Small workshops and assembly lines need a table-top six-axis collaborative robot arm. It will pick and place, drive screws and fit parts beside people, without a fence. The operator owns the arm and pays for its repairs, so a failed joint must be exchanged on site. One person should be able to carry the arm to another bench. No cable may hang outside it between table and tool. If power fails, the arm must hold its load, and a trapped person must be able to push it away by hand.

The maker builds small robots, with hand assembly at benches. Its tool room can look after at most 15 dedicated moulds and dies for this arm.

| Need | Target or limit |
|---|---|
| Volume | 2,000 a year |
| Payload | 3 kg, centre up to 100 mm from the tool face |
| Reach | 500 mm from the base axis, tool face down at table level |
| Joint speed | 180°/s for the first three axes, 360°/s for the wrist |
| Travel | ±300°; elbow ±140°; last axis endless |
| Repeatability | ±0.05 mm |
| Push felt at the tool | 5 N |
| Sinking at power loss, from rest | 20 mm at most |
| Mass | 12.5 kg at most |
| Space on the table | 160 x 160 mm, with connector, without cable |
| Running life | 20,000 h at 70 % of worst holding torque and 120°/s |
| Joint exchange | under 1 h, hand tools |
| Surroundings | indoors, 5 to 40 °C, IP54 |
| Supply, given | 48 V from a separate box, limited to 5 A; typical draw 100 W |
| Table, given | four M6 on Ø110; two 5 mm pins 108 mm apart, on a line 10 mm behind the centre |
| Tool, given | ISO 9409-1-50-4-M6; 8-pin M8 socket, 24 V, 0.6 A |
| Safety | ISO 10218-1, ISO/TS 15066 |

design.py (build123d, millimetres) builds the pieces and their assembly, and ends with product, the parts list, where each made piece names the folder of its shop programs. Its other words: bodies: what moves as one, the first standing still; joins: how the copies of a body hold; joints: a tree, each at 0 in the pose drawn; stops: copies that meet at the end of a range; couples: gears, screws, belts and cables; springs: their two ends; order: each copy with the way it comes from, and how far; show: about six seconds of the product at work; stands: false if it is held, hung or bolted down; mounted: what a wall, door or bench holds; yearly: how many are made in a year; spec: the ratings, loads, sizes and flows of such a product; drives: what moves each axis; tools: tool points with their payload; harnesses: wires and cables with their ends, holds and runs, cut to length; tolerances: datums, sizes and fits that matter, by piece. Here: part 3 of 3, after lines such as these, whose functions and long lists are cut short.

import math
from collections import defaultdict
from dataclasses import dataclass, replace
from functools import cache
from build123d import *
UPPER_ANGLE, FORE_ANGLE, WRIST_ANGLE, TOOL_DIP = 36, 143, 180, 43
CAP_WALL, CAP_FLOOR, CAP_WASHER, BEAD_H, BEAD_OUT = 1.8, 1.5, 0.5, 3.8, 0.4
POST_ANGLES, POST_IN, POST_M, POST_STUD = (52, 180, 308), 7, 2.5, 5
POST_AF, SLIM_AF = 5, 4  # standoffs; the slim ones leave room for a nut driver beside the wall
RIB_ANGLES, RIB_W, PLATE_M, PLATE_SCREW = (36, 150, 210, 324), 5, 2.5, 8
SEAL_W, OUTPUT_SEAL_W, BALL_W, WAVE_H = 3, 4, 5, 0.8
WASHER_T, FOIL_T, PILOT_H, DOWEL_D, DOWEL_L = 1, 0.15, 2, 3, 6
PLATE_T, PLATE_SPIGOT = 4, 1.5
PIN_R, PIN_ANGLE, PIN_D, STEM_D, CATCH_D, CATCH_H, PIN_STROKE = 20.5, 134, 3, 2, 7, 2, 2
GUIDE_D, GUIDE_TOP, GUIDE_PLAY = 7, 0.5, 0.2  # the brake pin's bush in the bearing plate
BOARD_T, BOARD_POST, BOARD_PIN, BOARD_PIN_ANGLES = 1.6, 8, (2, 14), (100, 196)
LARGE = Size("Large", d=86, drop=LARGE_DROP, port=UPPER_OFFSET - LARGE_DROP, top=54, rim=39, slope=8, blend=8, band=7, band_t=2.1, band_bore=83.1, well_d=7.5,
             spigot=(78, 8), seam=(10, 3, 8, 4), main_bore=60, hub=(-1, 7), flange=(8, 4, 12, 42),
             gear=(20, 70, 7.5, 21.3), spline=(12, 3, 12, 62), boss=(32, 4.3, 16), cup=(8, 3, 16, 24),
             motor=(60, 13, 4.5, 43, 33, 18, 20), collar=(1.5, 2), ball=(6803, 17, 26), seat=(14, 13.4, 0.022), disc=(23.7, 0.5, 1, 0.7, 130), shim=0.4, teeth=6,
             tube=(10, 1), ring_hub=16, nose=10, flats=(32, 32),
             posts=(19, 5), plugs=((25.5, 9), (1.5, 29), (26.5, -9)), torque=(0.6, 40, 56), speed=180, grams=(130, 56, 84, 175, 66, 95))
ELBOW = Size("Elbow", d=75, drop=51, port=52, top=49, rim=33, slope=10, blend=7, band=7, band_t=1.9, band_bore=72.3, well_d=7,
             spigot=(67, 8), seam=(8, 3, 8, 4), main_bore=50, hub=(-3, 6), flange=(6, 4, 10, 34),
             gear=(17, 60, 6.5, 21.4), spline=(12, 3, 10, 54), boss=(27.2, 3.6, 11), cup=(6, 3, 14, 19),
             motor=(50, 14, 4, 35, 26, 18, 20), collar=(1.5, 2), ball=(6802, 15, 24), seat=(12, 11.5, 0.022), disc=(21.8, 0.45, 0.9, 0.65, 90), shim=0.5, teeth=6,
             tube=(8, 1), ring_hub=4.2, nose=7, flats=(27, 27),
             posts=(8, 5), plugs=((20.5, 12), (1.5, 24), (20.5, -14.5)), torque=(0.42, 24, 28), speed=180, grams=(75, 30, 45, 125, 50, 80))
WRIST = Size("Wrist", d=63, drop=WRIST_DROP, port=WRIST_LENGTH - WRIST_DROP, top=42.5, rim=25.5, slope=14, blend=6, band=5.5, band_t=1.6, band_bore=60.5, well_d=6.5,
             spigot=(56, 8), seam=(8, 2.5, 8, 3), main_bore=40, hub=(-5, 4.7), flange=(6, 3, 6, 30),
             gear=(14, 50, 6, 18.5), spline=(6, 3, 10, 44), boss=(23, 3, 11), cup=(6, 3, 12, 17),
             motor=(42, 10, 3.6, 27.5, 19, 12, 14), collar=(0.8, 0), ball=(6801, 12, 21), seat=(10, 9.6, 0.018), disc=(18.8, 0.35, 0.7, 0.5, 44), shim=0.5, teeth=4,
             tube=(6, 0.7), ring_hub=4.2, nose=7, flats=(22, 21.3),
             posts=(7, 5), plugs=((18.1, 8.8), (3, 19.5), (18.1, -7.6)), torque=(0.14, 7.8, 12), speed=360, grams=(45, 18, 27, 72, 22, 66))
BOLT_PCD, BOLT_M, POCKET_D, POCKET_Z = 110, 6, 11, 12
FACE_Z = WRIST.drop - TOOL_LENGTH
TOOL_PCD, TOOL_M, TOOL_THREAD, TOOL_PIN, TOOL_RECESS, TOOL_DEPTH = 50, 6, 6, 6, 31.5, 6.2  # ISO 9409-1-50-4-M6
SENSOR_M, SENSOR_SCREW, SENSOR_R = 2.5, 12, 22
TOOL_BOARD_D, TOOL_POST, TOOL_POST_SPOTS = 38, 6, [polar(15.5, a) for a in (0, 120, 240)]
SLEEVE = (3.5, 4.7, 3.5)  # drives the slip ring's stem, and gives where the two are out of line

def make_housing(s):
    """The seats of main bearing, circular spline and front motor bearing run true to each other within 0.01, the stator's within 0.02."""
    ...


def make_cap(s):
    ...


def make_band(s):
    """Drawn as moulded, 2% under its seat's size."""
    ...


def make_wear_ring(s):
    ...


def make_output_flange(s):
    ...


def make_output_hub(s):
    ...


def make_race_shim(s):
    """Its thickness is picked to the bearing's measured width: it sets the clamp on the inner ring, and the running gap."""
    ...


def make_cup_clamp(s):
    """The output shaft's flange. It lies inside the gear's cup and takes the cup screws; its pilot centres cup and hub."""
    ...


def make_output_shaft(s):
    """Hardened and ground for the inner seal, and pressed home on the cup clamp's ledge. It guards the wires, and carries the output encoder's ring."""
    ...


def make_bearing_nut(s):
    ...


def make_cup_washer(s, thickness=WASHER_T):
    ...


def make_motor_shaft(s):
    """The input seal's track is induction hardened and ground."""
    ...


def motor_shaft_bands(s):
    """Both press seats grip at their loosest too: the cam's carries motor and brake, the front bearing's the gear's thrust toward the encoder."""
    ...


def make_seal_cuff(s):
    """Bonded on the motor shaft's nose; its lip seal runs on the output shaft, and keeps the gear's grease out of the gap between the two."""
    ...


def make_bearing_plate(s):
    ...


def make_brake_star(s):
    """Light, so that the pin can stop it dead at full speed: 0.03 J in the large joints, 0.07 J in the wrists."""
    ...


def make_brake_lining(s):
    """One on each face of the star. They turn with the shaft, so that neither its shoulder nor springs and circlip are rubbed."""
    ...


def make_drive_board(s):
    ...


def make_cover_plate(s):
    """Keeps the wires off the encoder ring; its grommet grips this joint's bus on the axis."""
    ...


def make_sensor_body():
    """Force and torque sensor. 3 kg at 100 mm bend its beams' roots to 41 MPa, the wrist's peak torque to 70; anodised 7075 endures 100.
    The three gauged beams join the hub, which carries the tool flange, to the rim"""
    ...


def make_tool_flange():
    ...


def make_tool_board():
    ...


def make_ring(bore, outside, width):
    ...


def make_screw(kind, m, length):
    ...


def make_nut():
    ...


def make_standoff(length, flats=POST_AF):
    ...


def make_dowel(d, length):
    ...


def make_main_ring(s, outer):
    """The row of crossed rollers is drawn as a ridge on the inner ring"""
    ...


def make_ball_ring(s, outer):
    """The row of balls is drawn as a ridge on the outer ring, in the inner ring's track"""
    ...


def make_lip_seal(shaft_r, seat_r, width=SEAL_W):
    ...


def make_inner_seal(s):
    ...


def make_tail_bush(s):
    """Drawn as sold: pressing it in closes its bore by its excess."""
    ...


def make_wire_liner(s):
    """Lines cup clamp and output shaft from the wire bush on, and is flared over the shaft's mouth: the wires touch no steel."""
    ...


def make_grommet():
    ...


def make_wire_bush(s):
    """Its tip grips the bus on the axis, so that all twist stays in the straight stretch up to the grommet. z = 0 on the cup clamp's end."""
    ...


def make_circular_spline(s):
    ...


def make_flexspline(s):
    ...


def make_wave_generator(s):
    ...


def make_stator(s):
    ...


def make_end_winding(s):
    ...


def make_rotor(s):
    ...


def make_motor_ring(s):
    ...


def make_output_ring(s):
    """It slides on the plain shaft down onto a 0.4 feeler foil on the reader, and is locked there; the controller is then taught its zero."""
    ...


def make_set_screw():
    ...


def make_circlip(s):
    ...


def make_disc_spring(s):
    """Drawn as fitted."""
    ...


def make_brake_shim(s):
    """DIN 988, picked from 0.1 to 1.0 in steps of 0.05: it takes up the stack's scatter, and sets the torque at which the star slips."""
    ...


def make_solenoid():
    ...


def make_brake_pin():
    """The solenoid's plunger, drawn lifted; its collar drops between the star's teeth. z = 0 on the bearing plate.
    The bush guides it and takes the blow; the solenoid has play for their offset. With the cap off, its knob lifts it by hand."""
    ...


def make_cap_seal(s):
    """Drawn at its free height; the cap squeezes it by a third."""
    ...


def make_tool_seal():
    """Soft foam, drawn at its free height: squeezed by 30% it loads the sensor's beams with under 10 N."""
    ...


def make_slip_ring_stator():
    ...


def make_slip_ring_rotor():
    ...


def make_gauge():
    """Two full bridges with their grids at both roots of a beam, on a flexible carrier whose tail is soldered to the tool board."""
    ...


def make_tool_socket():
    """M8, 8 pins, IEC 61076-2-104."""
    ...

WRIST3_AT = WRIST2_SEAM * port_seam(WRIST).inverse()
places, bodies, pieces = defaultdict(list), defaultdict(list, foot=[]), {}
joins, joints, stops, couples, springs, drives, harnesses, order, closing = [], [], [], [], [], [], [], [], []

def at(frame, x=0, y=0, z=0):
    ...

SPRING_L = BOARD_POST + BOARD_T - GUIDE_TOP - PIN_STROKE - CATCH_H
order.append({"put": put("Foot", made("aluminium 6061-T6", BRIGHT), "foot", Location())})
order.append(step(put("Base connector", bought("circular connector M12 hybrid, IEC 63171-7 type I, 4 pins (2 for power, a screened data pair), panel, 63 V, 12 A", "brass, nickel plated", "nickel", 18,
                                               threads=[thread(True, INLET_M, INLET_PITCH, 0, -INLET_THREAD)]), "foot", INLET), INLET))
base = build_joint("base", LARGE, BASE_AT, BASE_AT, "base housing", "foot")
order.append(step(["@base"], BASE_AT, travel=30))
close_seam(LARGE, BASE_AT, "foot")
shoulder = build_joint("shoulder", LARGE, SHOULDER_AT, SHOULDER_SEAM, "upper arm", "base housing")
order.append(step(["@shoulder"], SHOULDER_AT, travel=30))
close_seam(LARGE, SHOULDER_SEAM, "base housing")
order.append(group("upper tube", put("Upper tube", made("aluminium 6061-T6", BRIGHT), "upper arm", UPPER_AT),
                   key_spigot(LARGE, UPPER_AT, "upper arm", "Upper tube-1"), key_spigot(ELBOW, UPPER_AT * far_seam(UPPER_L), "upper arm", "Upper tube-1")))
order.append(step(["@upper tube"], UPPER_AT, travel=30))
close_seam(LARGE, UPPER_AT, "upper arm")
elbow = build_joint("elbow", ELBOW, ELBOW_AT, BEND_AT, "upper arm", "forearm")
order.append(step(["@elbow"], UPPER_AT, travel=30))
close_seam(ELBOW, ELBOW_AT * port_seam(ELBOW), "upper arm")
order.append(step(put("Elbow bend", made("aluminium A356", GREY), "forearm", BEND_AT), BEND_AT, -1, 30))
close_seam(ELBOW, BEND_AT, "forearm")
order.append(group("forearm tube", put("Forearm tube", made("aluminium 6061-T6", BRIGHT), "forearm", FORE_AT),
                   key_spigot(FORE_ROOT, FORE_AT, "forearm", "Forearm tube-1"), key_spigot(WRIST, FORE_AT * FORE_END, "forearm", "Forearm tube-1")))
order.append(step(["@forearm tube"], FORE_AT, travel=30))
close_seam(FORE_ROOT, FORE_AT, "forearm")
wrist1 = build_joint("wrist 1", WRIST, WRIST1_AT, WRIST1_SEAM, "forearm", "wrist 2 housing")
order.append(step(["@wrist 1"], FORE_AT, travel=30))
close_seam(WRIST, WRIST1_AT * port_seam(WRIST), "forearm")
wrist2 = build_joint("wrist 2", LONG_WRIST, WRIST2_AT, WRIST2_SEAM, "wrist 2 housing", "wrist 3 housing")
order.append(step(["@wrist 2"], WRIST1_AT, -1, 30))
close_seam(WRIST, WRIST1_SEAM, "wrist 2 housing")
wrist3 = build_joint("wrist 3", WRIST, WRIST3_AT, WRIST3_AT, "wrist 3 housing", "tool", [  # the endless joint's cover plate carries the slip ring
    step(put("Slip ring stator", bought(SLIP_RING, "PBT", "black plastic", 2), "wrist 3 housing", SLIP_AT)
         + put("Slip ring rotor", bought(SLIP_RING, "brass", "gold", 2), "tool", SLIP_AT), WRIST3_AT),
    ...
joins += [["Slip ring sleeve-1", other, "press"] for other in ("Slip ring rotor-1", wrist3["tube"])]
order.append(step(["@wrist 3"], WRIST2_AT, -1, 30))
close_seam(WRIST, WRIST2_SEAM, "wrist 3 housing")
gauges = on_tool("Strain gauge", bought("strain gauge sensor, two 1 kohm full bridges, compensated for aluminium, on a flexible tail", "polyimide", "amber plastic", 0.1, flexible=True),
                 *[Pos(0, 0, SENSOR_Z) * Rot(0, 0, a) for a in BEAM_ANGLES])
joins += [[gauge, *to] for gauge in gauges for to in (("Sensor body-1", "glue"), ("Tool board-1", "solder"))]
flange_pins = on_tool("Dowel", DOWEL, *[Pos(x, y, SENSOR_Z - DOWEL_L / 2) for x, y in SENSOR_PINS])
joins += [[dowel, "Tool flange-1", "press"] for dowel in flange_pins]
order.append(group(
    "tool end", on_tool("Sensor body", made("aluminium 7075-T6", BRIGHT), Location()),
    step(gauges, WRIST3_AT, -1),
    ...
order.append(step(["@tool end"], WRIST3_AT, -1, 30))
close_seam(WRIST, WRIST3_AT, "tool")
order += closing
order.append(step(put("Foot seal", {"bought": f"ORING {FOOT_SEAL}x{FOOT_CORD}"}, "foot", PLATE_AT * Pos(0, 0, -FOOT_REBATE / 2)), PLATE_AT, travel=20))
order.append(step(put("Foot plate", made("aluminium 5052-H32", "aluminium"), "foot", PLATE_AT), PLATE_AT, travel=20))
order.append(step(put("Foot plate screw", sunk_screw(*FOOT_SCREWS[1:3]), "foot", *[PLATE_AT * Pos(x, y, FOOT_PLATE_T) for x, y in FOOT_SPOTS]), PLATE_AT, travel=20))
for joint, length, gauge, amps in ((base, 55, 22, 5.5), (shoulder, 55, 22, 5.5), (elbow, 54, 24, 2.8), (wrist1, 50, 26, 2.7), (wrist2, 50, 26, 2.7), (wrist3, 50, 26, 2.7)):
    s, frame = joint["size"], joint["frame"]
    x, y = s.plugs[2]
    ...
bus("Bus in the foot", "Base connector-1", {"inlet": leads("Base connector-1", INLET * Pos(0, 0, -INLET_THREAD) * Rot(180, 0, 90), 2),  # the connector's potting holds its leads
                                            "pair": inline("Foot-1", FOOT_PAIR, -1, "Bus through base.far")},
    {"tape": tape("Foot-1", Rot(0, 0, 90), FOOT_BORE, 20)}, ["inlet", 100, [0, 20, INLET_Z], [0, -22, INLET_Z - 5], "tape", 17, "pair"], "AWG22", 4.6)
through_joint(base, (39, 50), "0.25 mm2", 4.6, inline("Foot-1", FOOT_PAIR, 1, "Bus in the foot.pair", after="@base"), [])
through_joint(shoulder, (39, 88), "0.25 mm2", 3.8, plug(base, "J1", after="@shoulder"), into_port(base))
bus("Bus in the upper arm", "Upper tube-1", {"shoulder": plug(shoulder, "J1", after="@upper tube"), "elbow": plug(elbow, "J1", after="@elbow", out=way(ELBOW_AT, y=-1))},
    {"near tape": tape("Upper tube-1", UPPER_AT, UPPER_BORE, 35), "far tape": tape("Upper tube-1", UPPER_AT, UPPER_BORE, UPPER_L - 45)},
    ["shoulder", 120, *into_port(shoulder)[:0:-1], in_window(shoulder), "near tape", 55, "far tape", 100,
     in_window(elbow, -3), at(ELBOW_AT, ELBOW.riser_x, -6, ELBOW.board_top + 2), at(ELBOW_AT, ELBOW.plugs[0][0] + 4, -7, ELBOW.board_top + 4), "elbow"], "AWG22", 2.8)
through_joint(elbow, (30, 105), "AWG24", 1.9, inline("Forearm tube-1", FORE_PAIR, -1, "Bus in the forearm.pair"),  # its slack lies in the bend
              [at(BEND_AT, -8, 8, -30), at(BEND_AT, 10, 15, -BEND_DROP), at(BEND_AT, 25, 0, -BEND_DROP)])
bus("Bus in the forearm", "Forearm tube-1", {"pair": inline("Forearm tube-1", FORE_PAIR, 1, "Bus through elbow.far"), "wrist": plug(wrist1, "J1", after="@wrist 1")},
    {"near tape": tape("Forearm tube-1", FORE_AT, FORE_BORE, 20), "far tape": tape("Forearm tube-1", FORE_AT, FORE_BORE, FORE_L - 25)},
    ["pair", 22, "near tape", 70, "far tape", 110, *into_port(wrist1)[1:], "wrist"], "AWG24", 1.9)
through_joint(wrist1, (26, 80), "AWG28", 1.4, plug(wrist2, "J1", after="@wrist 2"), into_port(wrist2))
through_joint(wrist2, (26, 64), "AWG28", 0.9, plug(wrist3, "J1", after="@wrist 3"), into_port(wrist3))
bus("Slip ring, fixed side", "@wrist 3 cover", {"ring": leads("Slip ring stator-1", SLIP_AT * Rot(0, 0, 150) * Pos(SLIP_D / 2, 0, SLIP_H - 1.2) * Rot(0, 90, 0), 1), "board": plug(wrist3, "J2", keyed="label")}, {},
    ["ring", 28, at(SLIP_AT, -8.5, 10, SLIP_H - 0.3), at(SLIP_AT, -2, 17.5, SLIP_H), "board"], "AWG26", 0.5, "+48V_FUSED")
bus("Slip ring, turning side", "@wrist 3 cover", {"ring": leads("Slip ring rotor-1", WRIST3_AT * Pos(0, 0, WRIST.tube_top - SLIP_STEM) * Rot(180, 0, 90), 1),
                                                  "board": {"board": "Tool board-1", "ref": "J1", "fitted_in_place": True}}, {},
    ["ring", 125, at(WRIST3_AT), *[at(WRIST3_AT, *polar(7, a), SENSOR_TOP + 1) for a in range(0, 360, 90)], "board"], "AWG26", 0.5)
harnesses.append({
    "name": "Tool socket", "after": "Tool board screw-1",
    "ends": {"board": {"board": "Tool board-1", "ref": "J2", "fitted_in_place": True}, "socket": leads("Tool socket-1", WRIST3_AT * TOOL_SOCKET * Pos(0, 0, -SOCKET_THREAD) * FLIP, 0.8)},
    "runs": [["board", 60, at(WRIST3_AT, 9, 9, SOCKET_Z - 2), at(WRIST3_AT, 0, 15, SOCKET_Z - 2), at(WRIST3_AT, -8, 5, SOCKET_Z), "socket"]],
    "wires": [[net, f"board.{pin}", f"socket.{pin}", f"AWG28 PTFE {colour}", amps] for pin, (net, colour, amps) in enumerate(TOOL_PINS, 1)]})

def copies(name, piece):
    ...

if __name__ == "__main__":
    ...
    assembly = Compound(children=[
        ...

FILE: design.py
        *copies("Large inner seal", make_inner_seal(LARGE)),  # Large inner seal
        *copies("Large brake lining", make_brake_lining(LARGE)),  # Large brake lining
        *copies("Large wave washer", make_ring(LARGE.ball[2] - 4, LARGE.ball[2] - 0.6, WAVE_H)),  # Large wave washer
        *copies("Large motor encoder ring", make_motor_ring(LARGE)),  # Large motor encoder ring
        *copies("Large output encoder ring", make_output_ring(LARGE)),  # Large output encoder ring
        *copies("Large spline screw", make_screw("cap", *LARGE.spline[1:3])),  # Large spline screw
        *copies("Large cup screw", make_screw("cap", *LARGE.cup[1:3])),  # Large cup screw
        *copies("Large flange screw", make_screw("cap", *LARGE.flange[1:3])),  # Large flange screw
        *copies("Large cover standoff", make_standoff(LARGE.posts[0], SLIM_AF)),  # Large cover standoff
        *copies("Large cap standoff", make_standoff(LARGE.posts[1])),  # Large cap standoff
        *copies("Elbow housing", make_housing(ELBOW)),  # Elbow housing
        *copies("Elbow cap", make_cap(ELBOW)),  # Elbow cap
        *copies("Elbow cap seal", make_cap_seal(ELBOW)),  # Elbow cap seal
        *copies("Elbow band", make_band(ELBOW)),  # Elbow band
        *copies("Elbow wear ring", make_wear_ring(ELBOW)),  # Elbow wear ring
        *copies("Elbow output flange", make_output_flange(ELBOW)),  # Elbow output flange
        *copies("Elbow output hub", make_output_hub(ELBOW)),  # Elbow output hub
        *copies("Elbow output shaft", make_output_shaft(ELBOW)),  # Elbow output shaft
        *copies("Elbow bearing nut", make_bearing_nut(ELBOW)),  # Elbow bearing nut
        *copies("Elbow cup clamp", make_cup_clamp(ELBOW)),  # Elbow cup clamp
        *copies("Elbow cup washer", make_cup_washer(ELBOW)),  # Elbow cup washer
        *copies("Elbow friction foil", make_cup_washer(ELBOW, FOIL_T)),  # Elbow friction foil
        *copies("Elbow race shim", make_race_shim(ELBOW)),  # Elbow race shim
        *copies("Elbow motor shaft", make_motor_shaft(ELBOW)),  # Elbow motor shaft
        *copies("Elbow bearing plate", make_bearing_plate(ELBOW)),  # Elbow bearing plate
        *copies("Elbow brake star", make_brake_star(ELBOW)),  # Elbow brake star
        *copies("Elbow drive board", make_drive_board(ELBOW)),  # Elbow drive board
        *copies("Elbow cover plate", make_cover_plate(ELBOW)),  # Elbow cover plate
        *copies("Elbow circular spline", make_circular_spline(ELBOW)),  # Elbow circular spline
        *copies("Elbow flexspline", make_flexspline(ELBOW)),  # Elbow flexspline
        *copies("Elbow wave generator", make_wave_generator(ELBOW)),  # Elbow wave generator
        *copies("Elbow stator", make_stator(ELBOW)),  # Elbow stator
        *copies("Elbow rotor", make_rotor(ELBOW)),  # Elbow rotor
        *copies("Elbow circlip", make_circlip(ELBOW)),  # Elbow circlip
        *copies("Elbow disc spring", make_disc_spring(ELBOW)),  # Elbow disc spring
        *copies("Elbow brake shim", make_brake_shim(ELBOW)),  # Elbow brake shim
        *copies("Elbow winding", make_end_winding(ELBOW)),  # Elbow winding
        *copies("Elbow main bearing inner", make_main_ring(ELBOW, outer=False)),  # Elbow main bearing inner
        *copies("Elbow main bearing outer", make_main_ring(ELBOW, outer=True)),  # Elbow main bearing outer
        *copies("Elbow motor bearing inner", make_ball_ring(ELBOW, outer=False)),  # Elbow motor bearing inner
        *copies("Elbow motor bearing outer", make_ball_ring(ELBOW, outer=True)),  # Elbow motor bearing outer
        *copies("Elbow input seal", make_lip_seal(ELBOW.ball[1] / 2, ELBOW.inlet_r)),  # Elbow input seal
        *copies("Elbow output seal", make_lip_seal(ELBOW.journal_r, ELBOW.seal_r, OUTPUT_SEAL_W)),  # Elbow output seal
        *copies("Elbow wire bush", make_wire_bush(ELBOW)),  # Elbow wire bush
        *copies("Elbow tail bush", make_tail_bush(ELBOW)),  # Elbow tail bush
        *copies("Elbow wire liner", make_wire_liner(ELBOW)),  # Elbow wire liner
        *copies("Elbow seal cuff", make_seal_cuff(ELBOW)),  # Elbow seal cuff
        *copies("Elbow inner seal", make_inner_seal(ELBOW)),  # Elbow inner seal
        *copies("Elbow brake lining", make_brake_lining(ELBOW)),  # Elbow brake lining
        *copies("Elbow wave washer", make_ring(ELBOW.ball[2] - 4, ELBOW.ball[2] - 0.6, WAVE_H)),  # Elbow wave washer
        *copies("Elbow motor encoder ring", make_motor_ring(ELBOW)),  # Elbow motor encoder ring
        *copies("Elbow output encoder ring", make_output_ring(ELBOW)),  # Elbow output encoder ring
        *copies("Elbow spline screw", make_screw("cap", *ELBOW.spline[1:3])),  # Elbow spline screw
        *copies("Elbow cup screw", make_screw("cap", *ELBOW.cup[1:3])),  # Elbow cup screw
        *copies("Elbow flange screw", make_screw("cap", *ELBOW.flange[1:3])),  # Elbow flange screw
        *copies("Elbow cover standoff", make_standoff(ELBOW.posts[0], SLIM_AF)),  # Elbow cover standoff
        *copies("Elbow cap standoff", make_standoff(ELBOW.posts[1])),  # Elbow cap standoff
        *copies("Wrist housing", make_housing(WRIST)),  # Wrist housing
        *copies("Wrist cap", make_cap(WRIST)),  # Wrist cap
        *copies("Wrist cap seal", make_cap_seal(WRIST)),  # Wrist cap seal
        *copies("Wrist band", make_band(WRIST)),  # Wrist band
        *copies("Wrist wear ring", make_wear_ring(WRIST)),  # Wrist wear ring
        *copies("Wrist output flange", make_output_flange(WRIST)),  # Wrist output flange
        *copies("Wrist output hub", make_output_hub(WRIST)),  # Wrist output hub
        *copies("Wrist output shaft", make_output_shaft(WRIST)),  # Wrist output shaft
        *copies("Wrist bearing nut", make_bearing_nut(WRIST)),  # Wrist bearing nut
        *copies("Wrist cup clamp", make_cup_clamp(WRIST)),  # Wrist cup clamp
        *copies("Wrist cup washer", make_cup_washer(WRIST)),  # Wrist cup washer
        *copies("Wrist friction foil", make_cup_washer(WRIST, FOIL_T)),  # Wrist friction foil
        *copies("Wrist race shim", make_race_shim(WRIST)),  # Wrist race shim
        *copies("Wrist motor shaft", make_motor_shaft(WRIST)),  # Wrist motor shaft
        *copies("Wrist bearing plate", make_bearing_plate(WRIST)),  # Wrist bearing plate
        *copies("Wrist brake star", make_brake_star(WRIST)),  # Wrist brake star
        *copies("Wrist drive board", make_drive_board(WRIST)),  # Wrist drive board
        *copies("Wrist cover plate", make_cover_plate(WRIST)),  # Wrist cover plate
        *copies("Wrist circular spline", make_circular_spline(WRIST)),  # Wrist circular spline
        *copies("Wrist flexspline", make_flexspline(WRIST)),  # Wrist flexspline
        *copies("Wrist wave generator", make_wave_generator(WRIST)),  # Wrist wave generator
        *copies("Wrist stator", make_stator(WRIST)),  # Wrist stator
        *copies("Wrist rotor", make_rotor(WRIST)),  # Wrist rotor
        *copies("Wrist circlip", make_circlip(WRIST)),  # Wrist circlip
        *copies("Wrist disc spring", make_disc_spring(WRIST)),  # Wrist disc spring
        *copies("Wrist brake shim", make_brake_shim(WRIST)),  # Wrist brake shim
        *copies("Wrist winding", make_end_winding(WRIST)),  # Wrist winding
        *copies("Wrist main bearing inner", make_main_ring(WRIST, outer=False)),  # Wrist main bearing inner
        *copies("Wrist main bearing outer", make_main_ring(WRIST, outer=True)),  # Wrist main bearing outer
        *copies("Wrist motor bearing inner", make_ball_ring(WRIST, outer=False)),  # Wrist motor bearing inner
        *copies("Wrist motor bearing outer", make_ball_ring(WRIST, outer=True)),  # Wrist motor bearing outer
        *copies("Wrist input seal", make_lip_seal(WRIST.ball[1] / 2, WRIST.inlet_r)),  # Wrist input seal
        *copies("Wrist output seal", make_lip_seal(WRIST.journal_r, WRIST.seal_r, OUTPUT_SEAL_W)),  # Wrist output seal
        *copies("Wrist wire bush", make_wire_bush(WRIST)),  # Wrist wire bush
        *copies("Wrist tail bush", make_tail_bush(WRIST)),  # Wrist tail bush
        *copies("Wrist wire liner", make_wire_liner(WRIST)),  # Wrist wire liner
        *copies("Wrist seal cuff", make_seal_cuff(WRIST)),  # Wrist seal cuff
        *copies("Wrist inner seal", make_inner_seal(WRIST)),  # Wrist inner seal
        *copies("Wrist brake lining", make_brake_lining(WRIST)),  # Wrist brake lining
        *copies("Wrist wave washer", make_ring(WRIST.ball[2] - 4, WRIST.ball[2] - 0.6, WAVE_H)),  # Wrist wave washer
        *copies("Wrist motor encoder ring", make_motor_ring(WRIST)),  # Wrist motor encoder ring
        *copies("Wrist output encoder ring", make_output_ring(WRIST)),  # Wrist output encoder ring
        *copies("Wrist spline screw", make_screw("cap", *WRIST.spline[1:3])),  # Wrist spline screw
        *copies("Wrist cup screw", make_screw("cap", *WRIST.cup[1:3])),  # Wrist cup screw
        *copies("Wrist flange screw", make_screw("cap", *WRIST.flange[1:3])),  # Wrist flange screw
        *copies("Wrist cover standoff", make_standoff(WRIST.posts[0], SLIM_AF)),  # Wrist cover standoff
        *copies("Wrist cap standoff", make_standoff(WRIST.posts[1])),  # Wrist cap standoff
        *copies("Dowel", make_dowel(DOWEL_D, DOWEL_L)),  # Dowel
        *copies("Board dowel", make_dowel(*BOARD_PIN)),  # Board dowel
        *copies("Brake pin bush", make_ring(PIN_D + GUIDE_PLAY, GUIDE_D, PLATE_T + GUIDE_TOP)),  # Brake pin bush
        *copies("Grommet", make_grommet()),  # Grommet
        *copies("Plate screw", make_screw("cap", PLATE_M, PLATE_SCREW)),  # Plate screw
        *copies("Board standoff", make_standoff(BOARD_POST, SLIM_AF)),  # Board standoff
        *copies("Brake solenoid", make_solenoid()),  # Brake solenoid
        *copies("Brake pin", make_brake_pin()),  # Brake pin
        *copies("Brake spring", make_ring(4, 4.6, SPRING_L)),  # Brake spring
        *copies("Solenoid screw", make_screw("cap", 2, 5)),  # Solenoid screw
        *copies("Encoder set screw", make_set_screw()),  # Encoder set screw
        *copies("Cap screw washer", make_ring(POST_M, 2 * POST_M, CAP_WASHER)),  # Cap screw washer
        *copies("Cap screw", make_screw("button", POST_M, 5)),  # Cap screw
        *copies("Seam screw", make_screw("sunk", *LARGE.seam[1:3])),  # Seam screw
        *copies("Small seam screw", make_screw("sunk", *WRIST.seam[1:3])),  # Small seam screw
        *copies("Slip ring stator", make_slip_ring_stator()),  # Slip ring stator
        *copies("Slip ring rotor", make_slip_ring_rotor()),  # Slip ring rotor
        *copies("Slip ring screw", make_screw("cap", 2, 5)),  # Slip ring screw
        *copies("Slip ring sleeve", make_ring(*SLEEVE)),  # Slip ring sleeve
        *copies("Slip ring nut", make_nut()),  # Slip ring nut
        *copies("Sensor body", make_sensor_body()),  # Sensor body
        *copies("Strain gauge", make_gauge()),  # Strain gauge
        *copies("Sensor screw", make_screw("cap", SENSOR_M, SENSOR_SCREW)),  # Sensor screw
        *copies("Tool standoff", make_standoff(TOOL_POST)),  # Tool standoff
        *copies("Tool board", make_tool_board()),  # Tool board
        *copies("Tool board screw", make_screw("button", POST_M, 5)),  # Tool board screw
        *copies("Tool flange", make_tool_flange()),  # Tool flange
        *copies("Tool seal", make_tool_seal()),  # Tool seal
        *copies("Tool socket", make_tool_socket()),  # Tool socket
    ])

product = {
    "name": "Six-axis collaborative robot arm, 3 kg, 500 mm reach",
    "yearly": 2000,
    "pieces": pieces,
    "bodies": bodies,
    "joins": joins,
    "joints": joints,
    "stops": stops,
    "couples": couples,
    "springs": springs,
    "drives": drives,
    "tools": [{"on": "Tool flange-1", "at": at(WRIST3_AT, z=FACE_Z), "payload_kg": 3}],
    "tolerances": {f"{s.name} motor shaft": motor_shaft_bands(s) for s in (LARGE, ELBOW, WRIST)},
    "harnesses": harnesses,
    "order": order,
    "show": [
        {"move": {"base": 35, "shoulder": 74, "elbow": -17, "wrist 1": 57, "wrist 2": 90 - TOOL_DIP}, "seconds": 1.4},
        {"move": {"shoulder": 92, "elbow": -7, "wrist 1": 85}, "seconds": 0.7},
        {"move": {"shoulder": 74, "elbow": -17, "wrist 1": 57}, "seconds": 0.7},
        {"move": {"base": 150, "wrist 3": 90}, "seconds": 1.1},
        {"move": {"shoulder": 92, "elbow": -7, "wrist 1": 85, "wrist 3": 360}, "seconds": 1.2},
        {"move": {"base": 0, "shoulder": 0, "elbow": 0, "wrist 1": 0, "wrist 2": 0}, "seconds": 1.5}],
    "stands": False,
    "mounted": ["Foot-1"],
    "spec": {"grams": 11000, "volts": 48, "watts": 100, "ip": 54, "mates": [["Tool flange-1", f"PCD {TOOL_PCD}"], ["Foot-1", f"PCD {BOLT_PCD}"]]},
}
